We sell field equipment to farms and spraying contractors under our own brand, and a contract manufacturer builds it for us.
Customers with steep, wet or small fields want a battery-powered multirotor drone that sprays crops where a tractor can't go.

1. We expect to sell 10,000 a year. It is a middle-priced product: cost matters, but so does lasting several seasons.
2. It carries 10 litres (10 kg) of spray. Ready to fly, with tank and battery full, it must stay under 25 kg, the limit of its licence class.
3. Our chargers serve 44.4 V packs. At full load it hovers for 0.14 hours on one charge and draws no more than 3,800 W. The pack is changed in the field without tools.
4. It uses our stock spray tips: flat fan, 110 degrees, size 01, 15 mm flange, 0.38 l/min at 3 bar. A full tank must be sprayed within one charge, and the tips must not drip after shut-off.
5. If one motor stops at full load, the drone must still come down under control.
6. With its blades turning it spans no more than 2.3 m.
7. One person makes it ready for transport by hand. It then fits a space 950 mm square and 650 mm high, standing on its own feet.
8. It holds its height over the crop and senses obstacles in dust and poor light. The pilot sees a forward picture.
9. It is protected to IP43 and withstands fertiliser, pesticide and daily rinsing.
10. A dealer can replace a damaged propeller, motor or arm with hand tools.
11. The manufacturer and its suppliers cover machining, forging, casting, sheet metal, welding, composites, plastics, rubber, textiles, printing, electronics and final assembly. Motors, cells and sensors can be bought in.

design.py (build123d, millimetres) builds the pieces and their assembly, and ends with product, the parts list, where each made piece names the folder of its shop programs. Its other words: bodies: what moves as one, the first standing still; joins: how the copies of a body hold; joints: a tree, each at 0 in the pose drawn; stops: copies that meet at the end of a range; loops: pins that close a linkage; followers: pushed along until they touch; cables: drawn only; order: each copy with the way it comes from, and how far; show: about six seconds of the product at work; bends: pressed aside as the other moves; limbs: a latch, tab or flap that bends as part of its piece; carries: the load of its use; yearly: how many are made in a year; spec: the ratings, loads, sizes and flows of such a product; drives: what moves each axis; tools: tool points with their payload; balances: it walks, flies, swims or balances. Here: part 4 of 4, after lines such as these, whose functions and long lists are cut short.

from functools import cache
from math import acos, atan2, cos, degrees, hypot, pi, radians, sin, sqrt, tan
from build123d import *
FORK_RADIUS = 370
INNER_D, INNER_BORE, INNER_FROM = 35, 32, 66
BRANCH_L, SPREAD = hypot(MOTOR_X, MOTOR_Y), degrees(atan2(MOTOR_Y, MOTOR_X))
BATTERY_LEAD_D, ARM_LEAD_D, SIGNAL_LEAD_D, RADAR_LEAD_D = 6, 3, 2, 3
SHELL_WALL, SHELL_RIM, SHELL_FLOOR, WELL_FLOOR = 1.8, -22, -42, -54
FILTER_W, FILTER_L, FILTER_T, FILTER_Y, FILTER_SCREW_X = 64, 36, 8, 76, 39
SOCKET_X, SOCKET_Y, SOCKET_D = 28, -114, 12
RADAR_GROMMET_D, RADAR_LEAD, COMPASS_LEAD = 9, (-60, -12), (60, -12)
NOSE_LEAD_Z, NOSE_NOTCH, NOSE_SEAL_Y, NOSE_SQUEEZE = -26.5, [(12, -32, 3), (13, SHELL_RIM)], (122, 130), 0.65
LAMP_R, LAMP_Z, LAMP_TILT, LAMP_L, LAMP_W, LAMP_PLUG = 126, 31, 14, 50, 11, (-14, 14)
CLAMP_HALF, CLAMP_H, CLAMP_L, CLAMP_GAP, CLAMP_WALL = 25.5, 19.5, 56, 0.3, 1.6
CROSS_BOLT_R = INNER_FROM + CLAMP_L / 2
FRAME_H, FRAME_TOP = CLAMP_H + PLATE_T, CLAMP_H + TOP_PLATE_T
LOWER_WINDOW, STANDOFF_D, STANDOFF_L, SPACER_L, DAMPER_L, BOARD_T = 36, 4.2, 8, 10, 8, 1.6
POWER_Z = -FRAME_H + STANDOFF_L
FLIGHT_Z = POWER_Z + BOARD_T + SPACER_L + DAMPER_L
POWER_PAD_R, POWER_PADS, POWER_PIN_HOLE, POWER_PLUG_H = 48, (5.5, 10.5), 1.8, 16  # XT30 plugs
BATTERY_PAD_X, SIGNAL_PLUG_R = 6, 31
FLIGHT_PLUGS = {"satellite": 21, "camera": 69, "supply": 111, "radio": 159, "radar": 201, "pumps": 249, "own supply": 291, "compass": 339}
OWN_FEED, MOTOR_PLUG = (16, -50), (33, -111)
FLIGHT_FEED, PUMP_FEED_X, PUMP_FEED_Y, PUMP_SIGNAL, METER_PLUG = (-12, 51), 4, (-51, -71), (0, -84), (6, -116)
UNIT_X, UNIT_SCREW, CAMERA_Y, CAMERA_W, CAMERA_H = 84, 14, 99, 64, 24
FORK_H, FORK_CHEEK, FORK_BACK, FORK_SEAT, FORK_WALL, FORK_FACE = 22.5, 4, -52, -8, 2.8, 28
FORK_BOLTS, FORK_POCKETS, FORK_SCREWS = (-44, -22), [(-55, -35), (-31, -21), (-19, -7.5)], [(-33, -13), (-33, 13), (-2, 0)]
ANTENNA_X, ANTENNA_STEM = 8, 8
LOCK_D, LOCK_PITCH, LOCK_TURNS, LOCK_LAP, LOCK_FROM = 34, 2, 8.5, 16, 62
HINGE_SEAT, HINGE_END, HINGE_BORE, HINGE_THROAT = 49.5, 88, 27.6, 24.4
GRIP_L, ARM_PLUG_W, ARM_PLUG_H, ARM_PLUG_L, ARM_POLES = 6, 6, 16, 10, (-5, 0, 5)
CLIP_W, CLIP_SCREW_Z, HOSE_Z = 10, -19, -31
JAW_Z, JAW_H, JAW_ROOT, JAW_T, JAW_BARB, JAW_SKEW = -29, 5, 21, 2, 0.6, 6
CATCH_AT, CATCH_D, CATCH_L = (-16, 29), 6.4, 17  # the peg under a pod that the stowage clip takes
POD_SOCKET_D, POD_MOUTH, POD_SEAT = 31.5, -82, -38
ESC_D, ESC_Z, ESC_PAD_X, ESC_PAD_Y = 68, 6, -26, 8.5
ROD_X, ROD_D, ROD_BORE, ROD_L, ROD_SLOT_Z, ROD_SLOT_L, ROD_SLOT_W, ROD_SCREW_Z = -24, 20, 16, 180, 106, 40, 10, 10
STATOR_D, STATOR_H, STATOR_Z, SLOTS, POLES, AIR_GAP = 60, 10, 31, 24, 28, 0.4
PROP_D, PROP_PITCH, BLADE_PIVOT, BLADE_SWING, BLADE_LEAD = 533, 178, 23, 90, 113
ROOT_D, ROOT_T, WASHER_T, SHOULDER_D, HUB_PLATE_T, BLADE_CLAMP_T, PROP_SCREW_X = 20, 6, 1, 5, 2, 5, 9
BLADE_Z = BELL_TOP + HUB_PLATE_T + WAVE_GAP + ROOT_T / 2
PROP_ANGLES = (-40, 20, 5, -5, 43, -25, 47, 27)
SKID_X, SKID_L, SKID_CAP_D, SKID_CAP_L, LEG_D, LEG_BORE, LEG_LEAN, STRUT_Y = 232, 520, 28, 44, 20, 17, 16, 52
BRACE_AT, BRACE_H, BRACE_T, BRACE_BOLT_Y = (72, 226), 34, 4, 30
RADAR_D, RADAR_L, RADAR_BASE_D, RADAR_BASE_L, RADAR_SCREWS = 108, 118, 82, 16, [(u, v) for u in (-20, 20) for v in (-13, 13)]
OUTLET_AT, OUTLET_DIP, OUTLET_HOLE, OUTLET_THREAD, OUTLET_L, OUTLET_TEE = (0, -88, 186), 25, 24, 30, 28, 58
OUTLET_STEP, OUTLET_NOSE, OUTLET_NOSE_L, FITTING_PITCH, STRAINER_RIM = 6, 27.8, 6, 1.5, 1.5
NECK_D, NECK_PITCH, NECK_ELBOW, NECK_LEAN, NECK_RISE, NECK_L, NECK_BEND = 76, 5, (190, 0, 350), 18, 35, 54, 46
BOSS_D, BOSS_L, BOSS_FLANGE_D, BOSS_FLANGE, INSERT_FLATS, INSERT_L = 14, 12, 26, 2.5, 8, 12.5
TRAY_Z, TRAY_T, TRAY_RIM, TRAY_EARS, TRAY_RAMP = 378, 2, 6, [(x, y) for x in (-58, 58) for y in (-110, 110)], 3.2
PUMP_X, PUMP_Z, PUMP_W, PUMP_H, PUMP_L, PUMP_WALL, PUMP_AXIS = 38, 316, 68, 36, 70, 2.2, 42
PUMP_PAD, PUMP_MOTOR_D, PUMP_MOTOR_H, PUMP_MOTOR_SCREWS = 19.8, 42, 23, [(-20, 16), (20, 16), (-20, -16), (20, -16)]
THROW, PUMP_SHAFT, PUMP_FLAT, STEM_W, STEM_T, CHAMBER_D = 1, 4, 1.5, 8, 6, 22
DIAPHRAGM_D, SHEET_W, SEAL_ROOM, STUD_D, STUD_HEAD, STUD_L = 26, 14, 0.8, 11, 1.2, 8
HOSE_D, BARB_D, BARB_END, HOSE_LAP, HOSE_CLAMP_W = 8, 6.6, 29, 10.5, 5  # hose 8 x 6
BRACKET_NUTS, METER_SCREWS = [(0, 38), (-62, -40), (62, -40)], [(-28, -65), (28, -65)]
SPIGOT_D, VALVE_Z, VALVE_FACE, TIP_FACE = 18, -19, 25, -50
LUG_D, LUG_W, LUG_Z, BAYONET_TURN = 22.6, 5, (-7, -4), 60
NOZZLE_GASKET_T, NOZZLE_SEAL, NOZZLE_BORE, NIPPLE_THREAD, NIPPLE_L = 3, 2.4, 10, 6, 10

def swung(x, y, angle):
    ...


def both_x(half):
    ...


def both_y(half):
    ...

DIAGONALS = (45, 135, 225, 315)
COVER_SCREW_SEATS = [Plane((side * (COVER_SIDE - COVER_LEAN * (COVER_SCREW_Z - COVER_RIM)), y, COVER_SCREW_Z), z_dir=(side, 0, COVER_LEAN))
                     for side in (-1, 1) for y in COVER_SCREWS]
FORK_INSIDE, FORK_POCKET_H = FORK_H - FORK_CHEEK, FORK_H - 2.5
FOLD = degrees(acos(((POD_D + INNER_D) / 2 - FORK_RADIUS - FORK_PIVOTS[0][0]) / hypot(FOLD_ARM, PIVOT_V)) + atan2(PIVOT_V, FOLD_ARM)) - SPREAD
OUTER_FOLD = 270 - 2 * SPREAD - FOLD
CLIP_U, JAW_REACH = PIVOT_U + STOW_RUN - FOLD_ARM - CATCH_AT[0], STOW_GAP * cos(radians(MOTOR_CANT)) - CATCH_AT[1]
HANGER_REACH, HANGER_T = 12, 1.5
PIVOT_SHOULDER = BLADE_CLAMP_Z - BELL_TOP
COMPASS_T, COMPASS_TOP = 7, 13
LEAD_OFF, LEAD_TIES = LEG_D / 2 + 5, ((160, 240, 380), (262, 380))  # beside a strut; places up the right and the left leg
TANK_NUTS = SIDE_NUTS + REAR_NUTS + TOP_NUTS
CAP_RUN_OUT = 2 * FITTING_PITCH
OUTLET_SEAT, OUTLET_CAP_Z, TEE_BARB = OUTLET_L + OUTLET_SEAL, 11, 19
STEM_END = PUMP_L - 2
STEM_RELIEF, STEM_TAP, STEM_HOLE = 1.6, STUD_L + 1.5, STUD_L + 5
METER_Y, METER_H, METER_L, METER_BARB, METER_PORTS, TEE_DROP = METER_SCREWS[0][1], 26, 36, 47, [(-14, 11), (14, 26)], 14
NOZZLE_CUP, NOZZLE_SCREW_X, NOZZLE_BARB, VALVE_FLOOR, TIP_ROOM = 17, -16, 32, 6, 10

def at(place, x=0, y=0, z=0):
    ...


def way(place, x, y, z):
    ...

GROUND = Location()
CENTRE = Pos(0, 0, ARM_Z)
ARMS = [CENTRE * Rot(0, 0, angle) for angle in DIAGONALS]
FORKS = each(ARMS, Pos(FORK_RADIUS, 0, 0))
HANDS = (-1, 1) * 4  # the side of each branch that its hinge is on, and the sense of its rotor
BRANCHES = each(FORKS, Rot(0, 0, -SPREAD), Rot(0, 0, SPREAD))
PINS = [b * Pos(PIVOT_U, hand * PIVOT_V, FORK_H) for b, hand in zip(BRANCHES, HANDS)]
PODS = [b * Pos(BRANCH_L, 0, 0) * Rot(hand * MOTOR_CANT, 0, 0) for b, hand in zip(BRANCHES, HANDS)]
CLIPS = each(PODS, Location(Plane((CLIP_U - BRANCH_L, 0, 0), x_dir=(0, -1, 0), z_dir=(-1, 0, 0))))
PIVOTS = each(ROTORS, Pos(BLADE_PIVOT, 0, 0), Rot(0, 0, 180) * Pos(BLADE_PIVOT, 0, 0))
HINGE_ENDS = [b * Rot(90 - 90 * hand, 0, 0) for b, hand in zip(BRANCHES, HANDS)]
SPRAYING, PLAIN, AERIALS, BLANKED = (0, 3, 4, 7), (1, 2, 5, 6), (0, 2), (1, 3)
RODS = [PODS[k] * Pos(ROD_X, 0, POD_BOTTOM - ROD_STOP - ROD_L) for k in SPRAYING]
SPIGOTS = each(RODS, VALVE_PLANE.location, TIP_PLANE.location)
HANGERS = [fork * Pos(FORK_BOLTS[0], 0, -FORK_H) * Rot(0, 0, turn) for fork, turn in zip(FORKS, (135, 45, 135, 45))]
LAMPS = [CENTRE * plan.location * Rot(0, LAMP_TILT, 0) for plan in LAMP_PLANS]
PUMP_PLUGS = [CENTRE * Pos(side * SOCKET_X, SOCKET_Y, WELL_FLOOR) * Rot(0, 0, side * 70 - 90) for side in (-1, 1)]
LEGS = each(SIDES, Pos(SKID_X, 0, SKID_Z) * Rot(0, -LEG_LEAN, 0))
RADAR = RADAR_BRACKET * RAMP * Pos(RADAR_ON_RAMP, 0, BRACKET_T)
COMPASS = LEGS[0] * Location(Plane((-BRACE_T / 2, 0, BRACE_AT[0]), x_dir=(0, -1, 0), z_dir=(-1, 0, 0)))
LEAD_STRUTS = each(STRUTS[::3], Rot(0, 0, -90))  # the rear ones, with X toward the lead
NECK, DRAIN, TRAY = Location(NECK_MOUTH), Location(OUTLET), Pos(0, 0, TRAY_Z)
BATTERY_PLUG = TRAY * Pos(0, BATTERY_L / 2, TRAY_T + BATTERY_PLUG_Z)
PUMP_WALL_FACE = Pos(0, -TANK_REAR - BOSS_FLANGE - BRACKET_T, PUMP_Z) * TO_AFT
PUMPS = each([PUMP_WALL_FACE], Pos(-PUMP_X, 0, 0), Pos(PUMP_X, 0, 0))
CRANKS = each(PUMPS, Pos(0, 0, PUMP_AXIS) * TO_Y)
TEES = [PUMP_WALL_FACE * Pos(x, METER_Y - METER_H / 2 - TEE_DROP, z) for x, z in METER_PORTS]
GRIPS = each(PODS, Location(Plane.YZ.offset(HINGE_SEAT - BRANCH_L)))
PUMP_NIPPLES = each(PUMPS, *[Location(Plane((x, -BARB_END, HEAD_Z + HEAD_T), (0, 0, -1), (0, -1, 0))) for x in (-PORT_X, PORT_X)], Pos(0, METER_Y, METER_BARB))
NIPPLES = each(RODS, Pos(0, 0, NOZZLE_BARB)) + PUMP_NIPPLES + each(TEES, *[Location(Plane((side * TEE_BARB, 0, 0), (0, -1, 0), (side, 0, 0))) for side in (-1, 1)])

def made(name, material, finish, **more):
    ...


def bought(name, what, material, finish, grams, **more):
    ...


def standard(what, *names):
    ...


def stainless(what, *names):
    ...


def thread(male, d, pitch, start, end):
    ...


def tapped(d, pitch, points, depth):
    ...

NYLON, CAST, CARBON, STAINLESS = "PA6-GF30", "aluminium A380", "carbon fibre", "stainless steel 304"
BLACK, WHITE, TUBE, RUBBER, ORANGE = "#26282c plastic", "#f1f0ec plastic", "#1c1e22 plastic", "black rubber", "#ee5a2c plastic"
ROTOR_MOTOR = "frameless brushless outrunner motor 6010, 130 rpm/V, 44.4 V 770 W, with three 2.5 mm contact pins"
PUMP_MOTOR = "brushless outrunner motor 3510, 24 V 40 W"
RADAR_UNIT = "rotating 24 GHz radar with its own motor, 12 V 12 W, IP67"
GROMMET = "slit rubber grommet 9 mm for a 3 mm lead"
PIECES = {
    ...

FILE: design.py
    **made("Outlet", "HDPE", "#dcdcd6 plastic", threads=[thread(True, OUTLET_THREAD, FITTING_PITCH, (0, 0, OUTLET_L - OUTLET_NOSE_L), (0, 0, OUTLET_STEP + CAP_RUN_OUT))]),
    **made("Outlet cap", "PP", BLACK, threads=[thread(False, OUTLET_THREAD, FITTING_PITCH, (0, 0, OUTLET_CAP_Z), (0, 0, OUTLET_SEAT - CAP_RUN_OUT))]),
    **made("Pump bracket", "aluminium 5052-H32", "black paint"), **made("Pump housing", NYLON, BLACK),
    **made("Eccentric", "sintered stainless steel", "stainless steel"),
    **made("Pump yoke", "acetal (POM)", "white plastic", threads=[thread(False, 3, 0.5, (0, STEM_END - STEM_RELIEF, 0), (0, STEM_END - STEM_TAP, 0))]),
    **made("Diaphragm", "rubber FKM", RUBBER), **made("Valve sheet", "rubber FKM", RUBBER),
    **made("Diaphragm stud", STAINLESS, "stainless steel", threads=[thread(True, 3, 0.5, (0, 0, -STUD_L), (0, 0, -1))]),
    **made("Valve plate", "PP-GF30", BLACK), **made("Pump head", "PP-GF30", BLACK), **made("Pump shield", "PC-ABS", BLACK),
    **made("Drop rod", "PVC", BLACK),
    **made("Nozzle body", "acetal (POM)", BLACK, threads=[thread(False, NIPPLE_THREAD, 1, (0, 0, NOZZLE_CUP), (0, 0, NOZZLE_CUP - NIPPLE_L - 1.5))]),
    **made("Nozzle nut", "acetal (POM)", ORANGE), **made("Nozzle gasket", "rubber FKM", RUBBER),
    **bought("Inner tube", "roll-wrapped carbon fibre tube 35 x 32 with an insulating glass ply outside, cut, chamfered and drilled", CARBON, TUBE, 72),
    **bought("Branch tube", "roll-wrapped carbon fibre tube 26 x 23.6, cut and drilled", CARBON, TUBE, 52),
    **bought("Strut", "roll-wrapped carbon fibre tube 20 x 17 with an insulating glass ply outside, cut, chamfered and drilled", CARBON, TUBE, 64),
    **bought("Skid", "roll-wrapped carbon fibre tube 20 x 17 x 512", CARBON, TUBE, 69),
    **bought("Stator", ROTOR_MOTOR, "steel", "copper", 128), **bought("Magnet ring", ROTOR_MOTOR, "steel", "blackened steel", 66),
    **bought("Pump stator", PUMP_MOTOR, "aluminium", "black paint", 58), **bought("Pump rotor", PUMP_MOTOR, "steel", "black paint", 36),
    **bought("Radar base", RADAR_UNIT, "aluminium", "black paint", 200, threads=tapped(4, 0.7, RADAR_SCREWS, 9)),
    **bought("Radar dome", RADAR_UNIT, "PC", "#8f8e88 plastic", 120), **bought("Radar antenna", RADAR_UNIT, "aluminium", "green plastic", 86),
    **bought("Battery", "high-energy lithium polymer pack 12S 44.4 V 15 Ah, 144 A peak, in a keyed case with handle, with 200 A fuse for 60 V, protection board and thermistor",
             "ABS", "#33363b plastic", 3500),
    **bought("Battery plug", "anti-spark two-pole plug 150 A, keyed", "PA6", "#e2b71d plastic", 28),
    **bought("Battery strap", "hook-and-loop webbing strap 20 mm", "fabric", "black fabric", 9),
    **bought("Radio", "radio module 2.4 and 5.8 GHz with Ethernet video input, 12 V 4 W", "aluminium", "aluminium", 48, threads=tapped(3, 0.5, both_y([(0, UNIT_SCREW)]), 6)),
    **bought("Satellite receiver", "GNSS receiver with patch antenna, 5 V 0.5 W", "ABS", "grey plastic", 32, threads=tapped(3, 0.5, both_y([(0, UNIT_SCREW)]), 6)),
    **bought("Camera", "camera module 123 degrees with two lamps and Ethernet video output, 12 V 6 W", "aluminium", "black paint", 62, threads=tapped(3, 0.5, both_x([(UNIT_SCREW, 0)]), 6)),
    **bought("Antenna", "rod antenna 2.4 and 5.8 GHz, snap-in", "TPE", BLACK, 12),
    **bought("Pump socket", "sealed ten-pole panel socket 12 mm, 5 A, snap-in, with plugged tails", "PA6", BLACK, 3),
    **bought("Pump plug", "sealed ten-pole angled plug 5 A, keyed", "TPE", BLACK, 6),
    **bought("Arm socket A", "in-line socket, two poles 30 A and two signal poles, coding A", "PA6", "#e2b71d plastic", 2),
    **bought("Arm socket B", "in-line socket, two poles 30 A and two signal poles, coding B", "PA6", "grey plastic", 2),
    **bought("Arm plug A", "in-line plug, two poles 30 A and two signal poles, coding A, latching", "PA6", "#e2b71d plastic", 2),
    **bought("Arm plug B", "in-line plug, two poles 30 A and two signal poles, coding B, latching", "PA6", "grey plastic", 2),
    **bought("Compass", "potted three-axis compass module, serial, 5 V 0.1 W, IP67", "PC", BLACK, 9),
    **bought("Status lamp", "sealed LED bar lamp 5 V 0.2 W, self-adhesive", "PC", "#b9bcc0 plastic", 2),
    **bought("Blanking plug", "rubber blanking plug 8 mm", "rubber", RUBBER, 0.5),
    **bought("Lead tie", "stand-off cable tie 4 mm", "PA6", BLACK, 0.4),
    **bought("Compass lead grommet", GROMMET, "rubber", RUBBER, 0.5),
    **bought("Radar lead grommet", GROMMET, "rubber", RUBBER, 0.5),
    **bought("Flow meter", "two-channel flow and pressure sensor 5 V, 2 L/min, 6 bar, push-in outlets", "PP", BLACK, 85, threads=tapped(3, 0.5, METER_SCREWS, 6)),
    **bought("Hose tee", "plug-in tee 8 mm with barbs for 6 mm bore", "acetal (POM)", BLACK, 3),
    **bought("Hose clamp", "one-ear hose clamp 8 mm", STAINLESS, "stainless steel", 0.8),
    **bought("Hose hanger", "nylon hose clip 8 mm with M4 eye", "PA6", BLACK, 0.8),
    **bought("Fan tip", "flat-fan spray tip 110-01 with flats, 0.38 L/min at 3 bar", "acetal (POM)", ORANGE, 2),
    **bought("Bleed valve", "anti-drip diaphragm valve cartridge with bleed knob, FKM", "acetal (POM)", BLACK, 4),
    **bought("Strainer", "thimble strainer 50 mesh, stainless", "stainless steel 316", "stainless steel", 4),
    **bought("Vent", "push-in two-way tank vent 8 mm with float valve, FKM", "rubber FKM", RUBBER, 3),
    **bought("Tank insert", "blind hexagon mould-in insert M5", "stainless steel 316", "stainless steel", 3.2,
             threads=[thread(False, 5, 0.8, (0, 0, BOSS_FLANGE), (0, 0, BOSS_FLANGE + 1 - INSERT_L))]),
    **bought("Hose nipple", "barbed hose nipple M6 for 6 mm bore, with bonded face seal", "stainless steel 316", "stainless steel", 5,
             threads=[thread(True, NIPPLE_THREAD, 1, (0, 0, NOZZLE_CUP), (0, 0, NOZZLE_CUP - NIPPLE_L))]),
    **bought("Branch rivet", "sealed countersunk blind rivet 4 mm", STAINLESS, "stainless steel", 0.8),
    **bought("Preload spring", "bearing preload wave spring 15.8 x 12.7, free height 1.8, 25 N/mm", "stainless spring steel 301", "stainless steel", 0.1),  # drawn as a plain ring
    **bought("Board damper", "silicone vibration mount M3, 7 x 8, male and female, 0.2 N/mm", "silicone", "grey rubber", 1,
             threads=[thread(True, 3, 0.5, (0, 0, 0), (0, 0, -5)), thread(False, 3, 0.5, (0, 0, DAMPER_L), (0, 0, DAMPER_L - 5.5))]),
    **bought("Pivot screw", "shoulder screw 5 x 10, M4, with locking patch", STAINLESS, "stainless steel", 3,
             threads=[thread(True, 4, 0.7, (0, 0, PIVOT_SHOULDER), (0, 0, PIVOT_SHOULDER + BLADE_CLAMP_T))]),
    **bought("Friction washer", "PTFE washer 18 x 5.2 x 1", "PTFE", "white plastic", 0.4),
    **bought("Wave washer", "wave spring washer 11 x 5.3 x 0.2, free height 1.8, 50 N/mm", "stainless spring steel 301", "stainless steel", 0.12),  # drawn as a plain ring
    **bought("Board spacer", "hexagon spacer M3 x 10, male and female", "aluminium", "aluminium", 0.7,
             threads=[thread(True, 3, 0.5, (0, 0, 0), (0, 0, -5)), thread(False, 3, 0.5, (0, 0, SPACER_L), (0, 0, SPACER_L - 7))]),
    **standard("BEARING 688", "Bearing outer ring", "Bearing inner ring", "Eccentric outer ring", "Eccentric inner ring"),
    **standard("STANDOFF M3x8", "Standoff"), **standard("ORING 28x1.5", "Deck seal"),
    # Screws and nuts are stainless, against fertiliser and the carbon tubes; screws in tapped metal go in with thread locker
    **stainless("ISO4762 M3x50", "Frame bolt"), **stainless("ISO4762 M4x50", "Cross bolt"), **stainless("ISO4762 M4x55", "Fork bolt"), **stainless("ISO7380 M3x20", "Propeller screw"),
    **stainless("ISO7380 M3x6", "Board screw", "Unit screw", "Shell screw", "Meter screw", "Pump screw"), **stainless("ISO7380 M4x12", "Bracket bolt", "Compass bolt"),
    **stainless("ISO7380 M4x10", "Radar screw"), **stainless("ISO7380 M5x12", "Tank screw"), **stainless("ISO4762 M3x14", "Pod bolt"),
    **stainless("ISO4762 M3x10", "Motor screw"), **stainless("ISO4762 M3x30", "Strut bolt"), **stainless("ISO4762 M5x45", "Tank bolt"),
    **stainless("ISO10511 M3", "Frame nut", "Pod nut", "Strut nut", "Tie nut"), **stainless("ISO10511 M4", "Cross nut", "Fork nut", "Bracket nut", "Compass nut"),
    **stainless("ISO7040 M6", "Shaft nut"), **stainless("ISO7089 M6", "Shaft washer"), **stainless("DIN6799 4", "Pin clip"),
    **stainless("TAPPING 2.9x6.5", "Accessory screw"), **stainless("TAPPING 2.9x13", "Pod screw"),
    **stainless("TAPPING 2.9x9.5", "Grille screw", "Cover screw", "Clip screw", "Locating screw", "Shield screw", "Nozzle screw"),
    **stainless("TAPPING 2.9x19", "Head screw"), **stainless("TAPPING 2.2x6.5", "Pump motor screw"),
}


# ---------------------------------------------------------------- bodies, joints, joins and the order of assembly

def one(name, k=0):
    return f"{name}-{k + 1}"


def some(name, count, k=0):
    """The k-th run of so many copies."""
    return [one(name, k * count + i) for i in range(count)]


def put(names, place=None, direction=(0, 0, 1), travel=30):
    step = {"put": [names] if isinstance(names, str) else names}
    return step if place is None else {**step, "from": way(place, *direction), "travel": travel}


def group(name, *steps):
    return {"group": name, "steps": list(steps)}


def joint(name, kind, on, place, axis=(0, 0, 1), **more):
    return {"name": name, "type": kind, "on": on, "moves": name, "at": at(place), "axis": way(place, *axis), **more}


UP, DOWN, OUT, IN, LEFT, RIGHT = (0, 0, 1), (0, 0, -1), (1, 0, 0), (-1, 0, 0), (0, 1, 0), (0, -1, 0)
BODIES, JOINTS, JOINS, STOPS, LOOPS, DRIVES, LIMBS, FOLLOWERS = {"frame": []}, [], [], [], [], [], [], []
ARM_STEPS, BRANCH_STEPS, PROPELLER_STEPS, NOZZLE_STEPS, PUMP_STEPS, LEG_GROUPS = [], [], [], [], [], []

for k, fork in enumerate(FORKS):
    tube = one("Inner tube", k)
    stopper = one("Antenna" if k in AERIALS else "Blanking plug", k // 2)
    JOINS += [[one("Fork", k), tube, "glue"], [one("Arm collar", k), tube, "press"], [stopper, one("Fork", k), "snap"]]
    ARM_STEPS += [group(f"arm {k + 1}", put(tube), put(one("Arm collar", k), fork, IN, 85), put(one("Fork", k), fork, OUT, 50), put(some("Fork bolt", 2, k), fork, UP, 60),
                        put(one("Hose hanger", k), fork, DOWN), put(some("Fork nut", 2, k), fork, DOWN), put(some("Accessory screw", 3, k), fork),
                        put(stopper, fork, DOWN)),
                  put(f"@arm {k + 1}", fork, UP, 60)]

STOWED, STOW_SKEW = {}, 10  # each propeller across its branch, with both blades laid back along it and turned a little from the neighbour's
for k, hand in enumerate(HANDS):
    STOWED |= {f"rotor {k + 1}": round((DIAGONALS[k // 2] + hand * SPREAD + 90 + STOW_SKEW - PROP_ANGLES[k]) % 360, 1), f"blade {k + 1}a": BLADE_SWING, f"blade {k + 1}b": -BLADE_SWING}

for k, (branch, pod, hand) in enumerate(zip(BRANCHES, PODS, HANDS)):
    n = k + 1
    fold, lock, rotor = f"fold {n}", f"lock {n}", f"rotor {n}"
    neighbour = (k + hand) % 8 + 1
    fork, end, tube, sleeve, base, shaft = one("Fork", k // 2), one("Hinge end", k), one("Branch tube", k), one("Lock sleeve", k), one("Motor base", k), one("Motor shaft", k)
    clip, rivet, grip = (one(name, k) for name in ("Stowage clip", "Branch rivet", "Cable grip"))
    coding = "A" if hand < 0 else "B"
    arm_socket, arm_plug = one(f"Arm socket {coding}", k // 2), one(f"Arm plug {coding}", k // 2)
    cover = one("Rod cover", SPRAYING.index(k)) if k in SPRAYING else one("Pod cover", PLAIN.index(k))
    blades = some("Propeller blade CCW" if hand > 0 else "Propeller blade CW", 2, k // 2)
    outer, inner, washers, waves = (some(name, 2, k) for name in ("Bearing outer ring", "Bearing inner ring", "Friction washer", "Wave washer"))
    BODIES[fold] = [end, tube, clip, rivet, grip, arm_socket, arm_plug, cover, base, *outer, *some("Pod bolt", 2, k), *some("Pod nut", 2, k), *some("Pod screw", 4, k), *some("Motor screw", 4, k),
                    *[one(name, k) for name in ("Clip screw", "Pod", "Locating screw", "Lens", "Speed controller", "Thermal pad", "Stator", "Deck seal", "Preload spring")]]
    BODIES[lock] = [sleeve]
    BODIES[rotor] = [shaft, *inner, *washers, *waves, *some("Propeller screw", 2, k), *some("Pivot screw", 2, k),
                     *[one(name, k) for name in ("Magnet ring", "Bell", "Bearing spacer", "Nut spacer", "Shaft washer", "Shaft nut", "Hub plate", "Blade clamp")]]
    first = {name: STOWED[name] for i in (n, neighbour) for name in (f"rotor {i}", f"blade {i}a", f"blade {i}b")}
    catch = one("Stowage clip", neighbour - 1)
    if hand < 0:
        folded, rest = FOLD, [one("Pod", k), one("Inner tube", (neighbour - 1) // 2)]
    else:
        folded, rest = OUTER_FOLD, [cover, catch]
        first |= {f"lock {neighbour}": 360 * LOCK_TURNS, f"fold {neighbour}": FOLD}
    for side, letter in zip((-1, 1), "ab"):
        prong, jaw = f"prong {neighbour}{letter}", CLIPS[neighbour - 1]
        LIMBS.append({"name": prong, "of": catch, "at": at(jaw, -JAW_ROOT - 2, JAW_Z, side * CATCH_D / 2), "axis": way(jaw, 0, side, 0), "range": [0, 5],
                      "box": [[-JAW_REACH - 9, JAW_Z - JAW_H, min(0, side * CLIP_W)], [-JAW_ROOT - 2, JAW_Z + JAW_H, max(0, side * CLIP_W)]]})
        FOLLOWERS.append({"joint": prong, "between": [prong, cover], "toward": -1})
    JOINTS += [joint(fold, "hinge", "frame", PINS[k] * Pos(0, 0, -FORK_H), (0, 0, hand), range=[0, folded], after={lock: 360 * LOCK_TURNS, **first}, holds_by=[sleeve, fork]),
               joint(lock, "screw", fold, branch * Pos(HINGE_SEAT, 0, 0), OUT, pitch=LOCK_PITCH, range=[0, 360 * LOCK_TURNS]),
               joint(rotor, "hinge", fold, pod * Pos(0, 0, STATOR_Z))]
    for i, letter in enumerate("ab"):
        BODIES[f"blade {n}{letter}"] = [blades[i]]
        JOINTS.append(joint(f"blade {n}{letter}", "hinge", rotor, PIVOTS[2 * k + i] * Pos(0, 0, BLADE_Z), range=sorted((-hand * BLADE_SWING, hand * BLADE_LEAD)),
                            holds_by=[waves[i], blades[i]]))
    STOPS += [{"joint": fold, "at": 0, "between": [end, fork]}, {"joint": fold, "at": folded, "between": rest}, {"joint": lock, "at": 0, "between": [sleeve, fork]}]
    DRIVES.append({"joint": rotor, "by": [one("Stator", k), one("Magnet ring", k)], "rated": 0.8, "peak": 1.3, "speed": 30000})  # 11 A in hover, 18 A at the peak
    JOINS += [[end, tube, "glue"], [clip, tube, "clamp"], [one("Pod", k), tube, "clamp"], [one("Stator", k), base, "glue"], [one("Magnet ring", k), one("Bell", k), "glue"],
              [shaft, one("Bell", k), "press"], [outer[0], base, "press"], [one("Pin clip", k), one("Hinge pin", k), "snap"], [rivet, tube, "crimp"],
              [grip, tube, "press"], [arm_socket, grip, "press"], [arm_plug, arm_socket, "press"],  # the plug's own contacts and latch hold it
              [one("Thermal pad", k), base, "glue"]]  # the pad is self-adhesive
    BRANCH_STEPS += [
        group(f"bell {n}", put(one("Bell", k)), put(shaft, pod, UP, 50), put(one("Magnet ring", k), pod, DOWN, 40)),
        group(f"motor {n}", put(base), put(one("Preload spring", k), pod), put([outer[1], inner[1]], pod), put(one("Bearing spacer", k), pod, DOWN, 40), put([outer[0], inner[0]], pod, DOWN),
              put(one("Stator", k), pod), put(f"@bell {n}", pod, UP, 45), *[put(one(name, k), pod, DOWN) for name in ("Nut spacer", "Shaft washer", "Shaft nut")]),
        group(f"pod {n}", put(one("Pod", k)), put(one("Deck seal", k), pod), put(f"@motor {n}", pod), put(some("Motor screw", 4, k), pod, DOWN), put(one("Thermal pad", k), pod, DOWN),
              put(one("Speed controller", k), pod, DOWN, 35), put(one("Lens", k), pod, DOWN), put(cover, pod, DOWN, 35), put(some("Pod screw", 4, k), pod, DOWN, 40)),
        group(f"socket {n}", put(arm_socket), put(grip, pod, IN)),  # the socket ends the pod's lead, and comes through the tube ahead of it
        group(f"branch {n}", put(tube), put(end, pod, IN, 45), put(rivet, HINGE_ENDS[k], LEFT), put(sleeve, pod, OUT, 380),
              put(clip, pod, OUT, 305), put(one("Clip screw", k), pod, RIGHT),
              put(f"@pod {n}", pod, OUT, 50), put(one("Locating screw", k), pod), put(some("Pod bolt", 2, k), pod, LEFT), put(some("Pod nut", 2, k), pod, RIGHT),
              put(f"@socket {n}", pod, IN, 45), put(arm_plug, pod, IN, 45)),
        put(f"@branch {n}", branch, OUT, 40), put(one("Hinge pin", k), branch, UP, 55), put(one("Pin clip", k), branch, IN, 9)]
    PROPELLER_STEPS += [
        group(f"propeller {n}", put(one("Hub plate", k)), put(waves, pod), put(blades, pod), put(washers, pod), put(one("Blade clamp", k), pod),
              put(some("Pivot screw", 2, k), pod, DOWN)),
        put(f"@propeller {n}", pod), put(some("Propeller screw", 2, k), pod)]

for i, (k, rod) in enumerate(zip(SPRAYING, RODS)):
    body, nuts, gaskets, inserts = one("Nozzle body", i), some("Nozzle nut", 2, i), some("Nozzle gasket", 2, i), [one("Bleed valve", i), one("Fan tip", i)]
    BODIES[f"fold {k + 1}"] += [body, *nuts, *gaskets, *inserts, *[one(name, i) for name in ("Drop rod", "Nozzle screw", "Hose nipple", "Hose clamp")]]
    JOINS.append([one("Drop rod", i), one("Rod cover", i), "glue"])
    closing = []
    for j, (nut, gasket, insert) in enumerate(zip(nuts, gaskets, inserts), 2 * i):
        JOINS += [[nut, body, "snap"], [gasket, nut, "press"]]
        NOZZLE_STEPS.append(group(f"nozzle cap {j + 1}", put(nut), put(insert, SPIGOTS[j], DOWN, 35), put(gasket, SPIGOTS[j], DOWN)))
        closing.append({**put(f"@nozzle cap {j + 1}", SPIGOTS[j]), "turn": {"at": at(SPIGOTS[j]), "axis": way(SPIGOTS[j], *UP), "angle": BAYONET_TURN}})
    NOZZLE_STEPS += [group(f"nozzle {i + 1}", put(body), put(one("Hose nipple", i), rod), put(one("Hose clamp", i), rod), put(one("Drop rod", i), rod, UP, 40),
                           put(one("Nozzle screw", i), rod, IN), *closing), put(f"@nozzle {i + 1}", rod, DOWN)]

for k, pump in enumerate(PUMPS):
    name, yoke, roller = f"pump {k + 1}", f"stroke {k + 1}", f"roller {k + 1}"
    motor, rings = [one("Pump stator", k), one("Pump rotor", k)], [one("Eccentric inner ring", k), one("Eccentric outer ring", k)]
    stud, diaphragm = one("Diaphragm stud", k), one("Diaphragm", k)
    BODIES |= {name: [motor[1], one("Eccentric", k), rings[0]], roller: [rings[1]], yoke: [one("Pump yoke", k), stud]}
    JOINTS += [joint(name, "hinge", "frame", CRANKS[k] * Pos(0, 0, PUMP_PAD + 8)), joint(roller, "hinge", name, CRANKS[k] * Pos(THROW, 0, 0)),
               joint(yoke, "slide", "frame", pump * Pos(0, 0, PUMP_L - 9), range=[-THROW, THROW])]
    LOOPS.append({"between": [yoke, roller], "type": "slot", "at": at(CRANKS[k], THROW), "axis": list(UP), "along": list(OUT)})
    DRIVES.append({"joint": name, "by": motor, "rated": 0.08, "peak": 0.12, "speed": 18000})
    JOINS += [[one("Eccentric", k), motor[1], "glue"], [rings[0], one("Eccentric", k), "glue"], [one("Pump socket", k), "Lower shell-1", "snap"],
              [one("Hose tee", k), "Flow meter-1", "press"],  # the collet and O-ring of a push-in port hold it
              [one("Pump plug", k), one("Pump socket", k), "press"]]  # its own latch and seal hold it
    PUMP_STEPS += [group(f"crank {k + 1}", put(one("Eccentric", k)), put(rings, GROUND), put(motor, GROUND)),
                   group(f"pump unit {k + 1}", put(one("Pump housing", k)), put(one("Pump yoke", k), pump, DOWN, 75), put(f"@crank {k + 1}", GROUND, UP, 40),
                         put(some("Pump motor screw", 4, k), GROUND), put(stud, pump), put(diaphragm, pump),  # these two are screwed in as one
                         put(one("Valve plate", k), pump), put(one("Valve sheet", k), pump), put(one("Pump head", k), pump), put(some("Head screw", 4, k), pump))]

for k, leg in enumerate(LEGS):
    skid, struts, tees, caps, mounts = one("Skid", k), some("Strut", 2, k), some("Skid tee", 2, k), some("Skid cap", 2, k), some("Tank mount", 2, k)
    braces = [one("Leg brace", k), "Leg brace-3"][:k + 1]
    for strut, tee, cap, mount in zip(struts, tees, caps, mounts):
        JOINS += [[tee, skid, "glue"], [tee, strut, "glue"], [cap, skid, "press"], *[[brace, strut, "glue"] for brace in braces]]
    unit = ([put("@radar", leg, OUT), put(some("Bracket bolt", 4), leg, IN), put(some("Bracket nut", 4), leg, OUT, 10)] if k else
            [put("Compass-1", leg, IN), put(some("Compass bolt", 2), leg, IN), put(some("Compass nut", 2), leg, OUT, 10)])
    LEG_GROUPS.append(group(f"leg {k + 1}", put(skid), put(tees[0], leg, RIGHT, 240), put(tees[1], leg, LEFT, 240), put(caps[0], leg, RIGHT, 50), put(caps[1], leg, LEFT, 50),
                            put(struts, leg, UP, 40), *[put(brace, leg, UP, 440) for brace in braces], put(mounts, leg, UP, 220), *unit))

BODIES |= {"radar": ["Radar antenna-1"], "filler": ["Filler cap-1", "Cap gasket-1"]}
JOINTS += [joint("radar", "hinge", "frame", RADAR * Pos(0, 0, RADAR_BASE_L + 8)), joint("filler", "screw", "frame", NECK, pitch=NECK_PITCH, range=[0, 1080], comes_out=True)]
DRIVES.append({"joint": "radar", "by": ["Radar base-1", "Radar antenna-1"], "rated": 0.03, "peak": 0.06, "speed": 5400})
JOINS += [*[[standoff, "Lower plate-1", "press"] for standoff in some("Standoff", 8)], *[[vent, "Tank-1", "snap"] for vent in some("Vent", 2)],
          *[pair for k in range(len(TANK_NUTS)) for pair in ([one("Tank boss", k), "Tank-1", "weld"], [one("Tank boss", k), one("Tank insert", k), "overmould"])],
          *[[one("Leg boot", k), one("Leg yoke", k // 2), "press"] for k in range(4)], *[[lamp, "Top cover-1", "glue"] for lamp in some("Status lamp", 2)],
          *[[one("Lead tie", k), "Strut-1" if k < len(LEAD_TIES[0]) else "Strut-4", "tie"] for k in range(5)],
          ["Outlet-1", "Tank-1", "weld"], ["Cap gasket-1", "Filler cap-1", "press"],
          ["Battery plug-1", "Battery-1", "press"],  # its sprung contacts hold it, and a hand pulls it out
          ["Nose seal-1", "Lower shell-1", "glue"],
          *[[one(f"{lead} lead grommet", k), wall, "snap"] for lead in ("Radar", "Compass") for k, wall in enumerate(("Lower shell-1", "Lower plate-1"))],
          *[[strap, held, "tie"] for strap in some("Battery strap", 2) for held in ("Battery-1", "Battery tray-1")]]  # closed by hook and loop

ORDER = [
    put("Lower plate-1"), put([*some("Standoff", 8), "Radar lead grommet-2", "Compass lead grommet-2"], GROUND, DOWN),
    put(["Radio-1", "Satellite receiver-1", "Camera-1"], GROUND), put(some("Unit screw", 6), GROUND, DOWN),
    put(["Power board-1", "Pump board-1"], GROUND, UP, 45), put(some("Board spacer", 4), GROUND), put(some("Board damper", 4), GROUND),
    put("Flight board-1", GROUND), put(some("Board screw", 8), GROUND),
    put(some("Tube clamp", 4), GROUND, UP, 45), *ARM_STEPS, put(some("Tube clamp", 4, 1), GROUND), put("Top plate-1", GROUND), put(some("Leg yoke", 2), GROUND, DOWN),
    put(some("Frame bolt", 16) + some("Cross bolt", 4), GROUND, UP, 55), put(some("Frame nut", 8) + some("Cross nut", 4), GROUND, DOWN),
    *BRANCH_STEPS,
    group("shell", put("Lower shell-1"), put(["Radar lead grommet-1", "Compass lead grommet-1", "Air filter-1", *some("Pump socket", 2)], GROUND, DOWN),
          put("Filter grille-1", GROUND, DOWN), put(some("Grille screw", 2), GROUND, DOWN), put(some("Pump plug", 2), GROUND, DOWN)),
    put("@shell", GROUND, DOWN, 70), put(some("Shell screw", 4), GROUND, DOWN), put("Nose seal-1", GROUND, LEFT),
    *[put(some("Leg boot", 2, k), leg, DOWN, 45) for k, leg in enumerate(LEGS)],
    group("cover", put("Top cover-1"), put(some("Status lamp", 2), GROUND)),
    put("@cover", GROUND, UP, 90), *[put(some("Cover screw", 2, k), Location(COVER_SCREW_SEATS[2 * k])) for k in range(2)],
    group("radar", put(["Radar base-1", "Radar antenna-1", "Radar dome-1"]), put("Radar bracket-1", RADAR, DOWN), put(some("Radar screw", 4), RADAR, DOWN)),
    *LEG_GROUPS, *PUMP_STEPS,
    group("pumps", put("Pump bracket-1"), put("@pump unit 1", PUMP_WALL_FACE), put("@pump unit 2", PUMP_WALL_FACE), put(some("Pump screw", 6), PUMP_WALL_FACE),
          put("Flow meter-1", PUMP_WALL_FACE), put(some("Meter screw", 2), PUMP_WALL_FACE, DOWN), put(some("Hose tee", 2), GROUND, DOWN),
          *[put(one("Hose clamp", k), nipple, UP, 12) for k, nipple in enumerate(NIPPLES) if k >= len(RODS)]),
    *[group(f"boss {k + 1}", put(one("Tank insert", k)), put(one("Tank boss", k), Location(seat), DOWN)) for k, seat in enumerate(TANK_NUTS)],
    group("tank", put("Tank-1"), *[put(f"@boss {k + 1}", Location(seat)) for k, seat in enumerate(TANK_NUTS)], put(some("Vent", 2), GROUND),
          put("Outlet-1", DRAIN), put("Strainer-1", DRAIN, UP, 50), put("Outlet gasket-1", DRAIN), put("Outlet cap-1", DRAIN),
          put("Battery tray-1", GROUND, UP, 40), put(some("Tank screw", 4), GROUND),
          put("@pumps", PUMP_WALL_FACE), put(some("Tank screw", 7)[4:], PUMP_WALL_FACE), put("Pump shield-1", PUMP_WALL_FACE, UP, 100), put(some("Shield screw", 2), PUMP_WALL_FACE)),
    put("@leg 2", LEGS[1], DOWN, 45), put("@tank", GROUND, OUT, 300), put("@leg 1", LEGS[0], DOWN, 320), put(some("Tank bolt", 2), GROUND, OUT, 50), put(some("Tank bolt", 2, 1), GROUND, IN, 50),
    *[step for k, leg in enumerate(LEGS) for step in (put(some("Strut bolt", 2, k), leg, LEFT, 35), put(some("Strut nut", 2, k), leg, RIGHT, 10))],
    put("Cross tie-1", GROUND, OUT, 460), put("Tie nut-1", GROUND, OUT), put("Tie nut-2", GROUND, IN), {"put": some("Lead tie", 5), "in_place": "tied"}, *NOZZLE_STEPS,
    group("cap", put("Filler cap-1"), put("Cap gasket-1", NECK, DOWN)), {**put("@cap", NECK), "lead": NECK_PITCH, "at": at(NECK)}, *PROPELLER_STEPS,
    {"put": ["Battery-1"], "path": [[0, 5, TRAY_RAMP + 0.1], [0, 260, 0]]}, {"put": some("Battery strap", 2), "in_place": "tied"}, put("Battery plug-1", GROUND, LEFT),
]


# ---------------------------------------------------------------- cables and hoses
# Rails
#   44.4 V: battery, anti-spark plug (the isolator), two 8 AWG leads, power board; 86 A in hover, 144 A peak
#           The pack's protection board guards this rail and waits 10 ms before it cuts off a short; the pack's 200 A fuse backs it up
#   24 V:   fused 5 A converter on the power board, for the pump board; 4 A with both pumps at their peak
#   12 V:   second fused 5 A converter, 1.9 A, for radio, camera and radar, each behind a fuse of its own on the flight board
#   5 V:    third fused converter, 0.6 A, for the flight board's processor and sensors alone; through a diode that board's own 5 V stands in for it
#   5 V, 3.3 V: regulators on the flight board, 0.4 A; satellite receiver, compass and status lamps each have a resetting fuse
# Loads
#   Rotors 1 to 8: a speed controller in each pod, which measures its current and heat, holds 18 A at most and reports on its signal pair. It is fed from
#           an XT30 plug by a 16 AWG pair inside the arm, through a plug at the fold, and is itself plugged onto the stator's three pins.
#           A resistor in the signal pair's return keeps the motor's current out of the flight board
#           Each power pair has a 30 A fuse for 60 V on the power board, beside its plug, which blows before the pack cuts off
#           An arm's two signal pairs share a five-pole plug on the flight board; each of the four plugs has a different pole blanked
#   Pumps 1 and 2: a driver each on the pump board, limited to 2.2 A and cut off at 4.5 bar, through the sockets and plugs under the tail;
#           the flow and pressure sensor shares the right-hand plug, and has its own 5 V from the pump board
#   Radar, radio, camera, satellite receiver, compass, status lamps: a lead each from the flight board
#   An Ethernet lead takes the camera's video to the radio; two coaxial leads go from the radio to the antennas
#   There is no stop button: each controller stops its motor when its commands cease

def via(place, point, direction, body="frame"):
    return [body, at(place, *point), way(place, *direction)]


def cable(d, *through, finish=RUBBER):
    return {"d": d, "finish": finish, "through": list(through)}


def off_nipple(tip):
    return [via(tip, (0, 0, z), UP) for z in (-HOSE_LAP, 0)]


def onto_nipple(tip, body="frame"):
    return [via(tip, (0, 0, z), DOWN, body) for z in (0, -HOSE_LAP)]


def flight_plug(name):
    return via(CENTRE * Rot(0, 0, FLIGHT_PLUGS[name]), (SIGNAL_PLUG_R + 2, 0, PLUG_Z), OUT)


RED, SILVER = "#b3261e plastic", "grey rubber"
BOARD_TOP, PLUG_Z = POWER_Z + BOARD_T, FLIGHT_Z + BOARD_T + 2
SLACK_R, SLACK_FROM, SLACK_LEAD, SLACK_TURNS = 11, 110, 100, 2

def slack(arm, phase):
    """A loose coil in the inner tube. It pays out 43 mm, and a full fold draws 34."""
    points = [via(arm, (CROSS_BOLT_R - 6, *swung(SLACK_R, 0, phase)), OUT)]
    for step in range(1, 4 * SLACK_TURNS):
        angle = phase + 90 * step
        points.append(via(arm, (SLACK_FROM + SLACK_LEAD * step / 4, *swung(SLACK_R, 0, angle)), (SLACK_LEAD / (2 * pi), *swung(0, SLACK_R, angle))))
    return points + [via(arm, (FORK_RADIUS + x, *swung(SLACK_R, 0, phase)), OUT) for x in (FORK_BOLTS[0] - 4, FORK_SEAT - 6)]


CABLES = []
for k, (grip, pod, hand) in enumerate(zip(GRIPS, PODS, HANDS)):
    arm, fold = ARMS[k // 2], f"fold {k + 1}"
    for pad, phase, y, pole, finish in zip(POWER_PADS, (145, 95), ARM_POLES, (-1, 1), (RED, RUBBER)):
        CABLES += [cable(ARM_LEAD_D, *[via(arm, (POWER_PAD_R, hand * pad, BOARD_TOP + z), UP) for z in (0, POWER_PLUG_H - 3)],
                         via(arm, (POWER_PAD_R + 9, hand * pad, BOARD_TOP + POWER_PLUG_H + 5), (1, 0, -0.2)), *slack(arm, 90 - hand * phase),
                         via(grip, (0, y, -ARM_PLUG_L), UP, fold), finish=finish),
                   cable(ARM_LEAD_D, via(grip, (0, y, ARM_PLUG_L), UP, fold), via(pod, (POD_SEAT - 2, pole * 7, -4.5), OUT, fold),
                         via(pod, (ESC_PAD_X, pole * ESC_PAD_Y, ESC_Z - BOARD_T), UP, fold), finish=finish)]
    CABLES += [cable(SIGNAL_LEAD_D, *[via(arm, (r, hand * 1.2, PLUG_Z), OUT) for r in (SIGNAL_PLUG_R + 2, INNER_FROM)], *slack(arm, 90 - hand * 35),
                     via(grip, (0, ARM_POLES[2], -ARM_PLUG_L), UP, fold), finish=SILVER),
               cable(SIGNAL_LEAD_D, via(grip, (0, ARM_POLES[2], ARM_PLUG_L), UP, fold), via(pod, (POD_MOUTH, 0, 2), OUT, fold),
                     via(pod, (ESC_PAD_X - 4, 0, ESC_Z - BOARD_T - 2), OUT, fold), finish=SILVER)]

for side, k in zip((1, -1), AERIALS):
    CABLES.append(cable(1.8, via(CENTRE, (12 - UNIT_X, side * 24.5, 14 - CLAMP_H), UP), via(CENTRE, (-60, side * 24.5, 14), OUT),
                        *[via(CENTRE, (0, 18, 17), OUT)][:k == 0], via(ARMS[k], (INNER_FROM - 6, 0, 14.5), OUT), via(ARMS[k], (INNER_FROM + 12, 0, 13.5), OUT),
                        via(ARMS[k], (CROSS_BOLT_R, -3.3, 6), (1, 0, -0.2)), via(FORKS[k], (-18, -3.5, 3), OUT), via(FORKS[k], (ANTENNA_X, 0, 2.5 - FORK_INSIDE), DOWN)))

for side, finish in ((-1, RED), (1, RUBBER)):
    x = side * BATTERY_PAD_X
    CABLES.append(cable(BATTERY_LEAD_D, via(BATTERY_PLUG, (x, 20, 0), LEFT), via(BATTERY_PLUG, (x, 66, 38), UP),  # they leave at the nose, 30 above the pack's way
                        *[via(CENTRE, (x, y, NOSE_LEAD_Z), RIGHT) for y in (NOSE_SEAL_Y[1], FILTER_Y - FILTER_L / 2)], via(CENTRE, (side * 10, 32, -30), (0, -1, -0.1)),
                        via(CENTRE, (side * 8, 17, -30), (-0.15 * side, -1, 0.1)), via(CENTRE, (x, 0, POWER_Z), UP), finish=finish))
    CABLES.append(cable(2, via(CENTRE, (side * PUMP_FEED_X, PUMP_FEED_Y[0], BOARD_TOP), UP), via(CENTRE, (side * PUMP_FEED_X, sum(PUMP_FEED_Y) / 2, -1), RIGHT),
                        via(CENTRE, (side * PUMP_FEED_X, PUMP_FEED_Y[1], BOARD_TOP), DOWN), finish=finish))
CABLES += [
    cable(2.5, flight_plug("supply"), via(CENTRE, (FLIGHT_FEED[0] - 2, FLIGHT_FEED[1] - 6, PLUG_Z - 2), (0, 1, -0.7)), via(CENTRE, (*FLIGHT_FEED, BOARD_TOP), DOWN)),
    cable(2.5, flight_plug("own supply"), via(CENTRE, (OWN_FEED[0] - 0.5, OWN_FEED[1] + 6, PLUG_Z - 2), (0, -1, -0.7)), via(CENTRE, (*OWN_FEED, BOARD_TOP), DOWN)),
    cable(2.5, flight_plug("pumps"), via(CENTRE, (*PUMP_SIGNAL, BOARD_TOP), DOWN)),
    cable(2.5, flight_plug("radio"), via(CENTRE, (10 - UNIT_X, 10.5, 14 - CLAMP_H), DOWN)),
    cable(2.5, flight_plug("satellite"), via(CENTRE, (UNIT_X - 18, 14, 30 - CLAMP_H), OUT)),
    cable(2.5, flight_plug("camera"), via(CENTRE, (8, CAMERA_Y - 7, -4), LEFT)),
    cable(RADAR_LEAD_D, flight_plug("radar"), via(CENTRE, (*RADAR_LEAD, -12), DOWN), via(CENTRE, (*RADAR_LEAD, SHELL_FLOOR - 2), DOWN), via(CENTRE, (-76, -15, -56), (-1, -0.3, 0)),
          *[via(LEAD_STRUTS[1], (LEAD_OFF, 0, z), DOWN) for z in (410, LEAD_TIES[1][0] - 2)], via(LEGS[1], (14, 16, BRACE_AT[1]), (0.3, -0.5, -1)),
          via(RADAR, (RADAR_BASE_D / 2, 0, 7), IN)),
    cable(RADAR_LEAD_D, flight_plug("compass"), via(CENTRE, (*COMPASS_LEAD, -12), DOWN), via(CENTRE, (*COMPASS_LEAD, SHELL_FLOOR - 2), DOWN),
          via(CENTRE, (64, -26, -54), (0.3, -1, 0)), via(CENTRE, (82, -72, -57), (1, -0.7, -0.3)),
          *[via(LEAD_STRUTS[0], (LEAD_OFF, 0, z), DOWN) for z in (400, LEAD_TIES[0][0] - 2)], via(LEGS[0], (-18, -STRUT_Y, 122), (0, 1, -1)),
          via(COMPASS, (18, COMPASS_TOP, COMPASS_T - 1), RIGHT)),
    cable(2.5, via(CENTRE, (-8, CAMERA_Y - 7, -4), RIGHT), via(CENTRE, (-19, 43, 1), (-0.5, -1, 0)), via(CENTRE, (-43, 14, 2), (-1, -0.5, 0)),
          via(CENTRE, (17 - UNIT_X, 4, -9), IN)),
]
for side, lamp, arm in zip((-1, 1), LAMPS, ARMS[2:]):
    CABLES.append(cable(1.5, via(CENTRE, (LAMP_PLUG[0] + side, LAMP_PLUG[1], FLIGHT_Z + BOARD_T), UP), via(CENTRE, (LAMP_PLUG[0] + 3 * side, LAMP_PLUG[1] - 12, 20), RIGHT),
                        *[via(arm, (r, side * 10, FRAME_TOP + 1.2), OUT) for r in (50, LAMP_R - 10)], via(lamp, (0, side * 10, -2), UP)))

for side, plug, pump, crank, (delivery, suction, meter) in zip((-1, 1), PUMP_PLUGS, PUMPS, CRANKS, (PUMP_NIPPLES[:3], PUMP_NIPPLES[3:])):
    CABLES += [
        cable(3, via(CENTRE, (side * MOTOR_PLUG[0], MOTOR_PLUG[1], BOARD_TOP), UP), via(CENTRE, (side * (MOTOR_PLUG[0] + 9.5), MOTOR_PLUG[1], 12), (side, 0, 0)),
              via(CENTRE, (side * (MOTOR_PLUG[0] + 19), MOTOR_PLUG[1], POWER_Z), DOWN), via(CENTRE, (side * 40, MOTOR_PLUG[1] - 1, -29), (-side, 0, -0.2)),
              via(plug, (0, 0, 10), DOWN)),  # the socket's tail, plugged in from above once the shell is on
        cable(5, via(plug, (18, 0, -8), OUT), via(GROUND, (side * 76, -136, 420), (0, -0.35, -1)), via(pump, (0, 56, 15), RIGHT), via(crank, (0, 26, PUMP_PAD + 7), DOWN)),
        cable(HOSE_D, *off_nipple(DRAIN * Pos(side * TEE_BARB, 0, OUTLET_TEE) * Rot(0, side * 90, 0)), via(PUMP_WALL_FACE, (side * 60, -112, 36), (0, 0.75, 0.66)),
              via(suction, (0, 0, 6), DOWN), *onto_nipple(suction)),
        cable(HOSE_D, *off_nipple(delivery), *onto_nipple(meter))]
CABLES.append(cable(2, via(CENTRE, (*METER_PLUG, BOARD_TOP), UP), via(CENTRE, (11, -120, -3), (1, -0.8, 0)), via(CENTRE, (16, -123.5, POWER_Z), (0.2, 0, -1)),
                    via(CENTRE, (SOCKET_X - 3.5, SOCKET_Y - 1, WELL_FLOOR + 10), DOWN)))
CABLES.append(cable(3, via(PUMP_PLUGS[1], (0, 0, -14), DOWN), via(GROUND, (32, -134, 408), (0, -0.7, -1)), via(PUMPS[1], (0, 56, 8), RIGHT),
                    via(PUMP_WALL_FACE, (0, 14, 8), RIGHT), via(PUMP_WALL_FACE, (0, METER_Y + METER_H / 2, 8), RIGHT)))

for k, rod in zip(SPRAYING, RODS):  # the left pump feeds the front nozzles, the right pump the rear ones
    fold, eye = f"fold {k + 1}", at(HANGERS[k // 2], 0, HANGER_REACH, HOSE_Z + FORK_H)
    side, front = (1 if eye[0] > 0 else -1), eye[1] > 0
    rise = ([((142, -138, 300), (0, 0.25, 1)), ((128, -96, 410), (-0.1, 0.7, 0.8)), ((126, 0, 462), LEFT), ((142, 155, 472), (0.4, 1, 0.1))] if front else
            [((148, -158, 310), (0, 0.1, 1)), ((132, -146, 400), (0, -0.1, 1)), ((160, -196, 470), (0.8, -0.8, 0.4))])
    CABLES.append(cable(HOSE_D, *off_nipple(TEES[not front] * Pos(side * TEE_BARB, 0, 0) * Rot(0, side * 90, 0)), via(TEES[not front], (side * 66, 3, 0), (side, 0.2, 0)),
                        *[via(GROUND, (side * x, y, z), (side * u, v, w)) for (x, y, z), (u, v, w) in rise],
                        via(Pos(*eye), (-side * 17, 0, -2.5), (side, 0, 0.15)), via(GROUND, eye, (side, 0, 0)),
                        via(CLIPS[k], (0, HOSE_Z, 0), DOWN, fold), via(BRANCHES[k], (240, 0, HOSE_Z - 3), (1, 0, -0.08), fold),
                        via(rod, (-14, 0, ROD_SLOT_Z + 7), (1, 0, -0.9), fold), via(rod, (0, 0, ROD_SLOT_Z - 26), DOWN, fold), *onto_nipple(rod * Pos(0, 0, NOZZLE_BARB), fold)))


def running(turns):
    """Rotors in alternating senses, with both pumps and the radar."""
    return {**{f"rotor {k + 1}": STOWED[f"rotor {k + 1}"] + hand * 360 * turns for k, hand in enumerate(HANDS)}, "pump 1": 360 * turns, "pump 2": 360 * turns, "radar": 90 * turns}


def arms(kind, value, hands=(-1, 1)):
    return {f"{kind} {k + 1}": value for k, hand in enumerate(HANDS) if hand in hands}


LAID_BACK = {name: angle for name, angle in STOWED.items() if name.startswith("blade")}
product = {
    "name": "Eight-rotor crop-spraying drone",
    "yearly": 10000,
    "pieces": PIECES, "bodies": BODIES, "joins": JOINS, "joints": JOINTS, "stops": STOPS, "loops": LOOPS, "drives": DRIVES, "limbs": LIMBS, "followers": FOLLOWERS,
    "bends": [[one("Diaphragm", k), one(name, k)] for k in range(2) for name in ("Diaphragm stud", "Pump yoke")],
    "cables": CABLES, "order": ORDER, "balances": True,
    "tools": [{"on": "Tank-1", "at": [0, 0, 300], "payload_kg": 10}],
    "carries": [{"on": ["Tank-1"], "newtons": 100}],
    "show": [{"move": running(8), "light": True, "seconds": 3, "steady": True},
             {"move": {**LAID_BACK, **arms("lock", 360 * LOCK_TURNS)}, "seconds": 0.8},
             {"move": arms("fold", FOLD, (-1,)), "seconds": 0.8}, {"move": arms("fold", OUTER_FOLD, (1,)), "seconds": 0.8}],
    # IP43: lapped seams, the nose seal, leg boots and arm collars shut the body; air comes in through the filter and leaves through the motors
    "spec": {"grams": 14700, "size": [None, None, 578], "volts": 44.4, "watts": 3800, "ip": 43, "run_hours": 0.14,
             "loads": [{"on": "Motor base-1", "newtons": 50, "way": list(UP)}],  # one rotor's peak thrust
             "flows": [{"of": "water", "bar": 3, "in": at(RODS[0], 0, 0, NOZZLE_BARB - 1), "out": at(RODS[0], 0, 0, TIP_FACE - 5), "bore": 0.8}]},
}
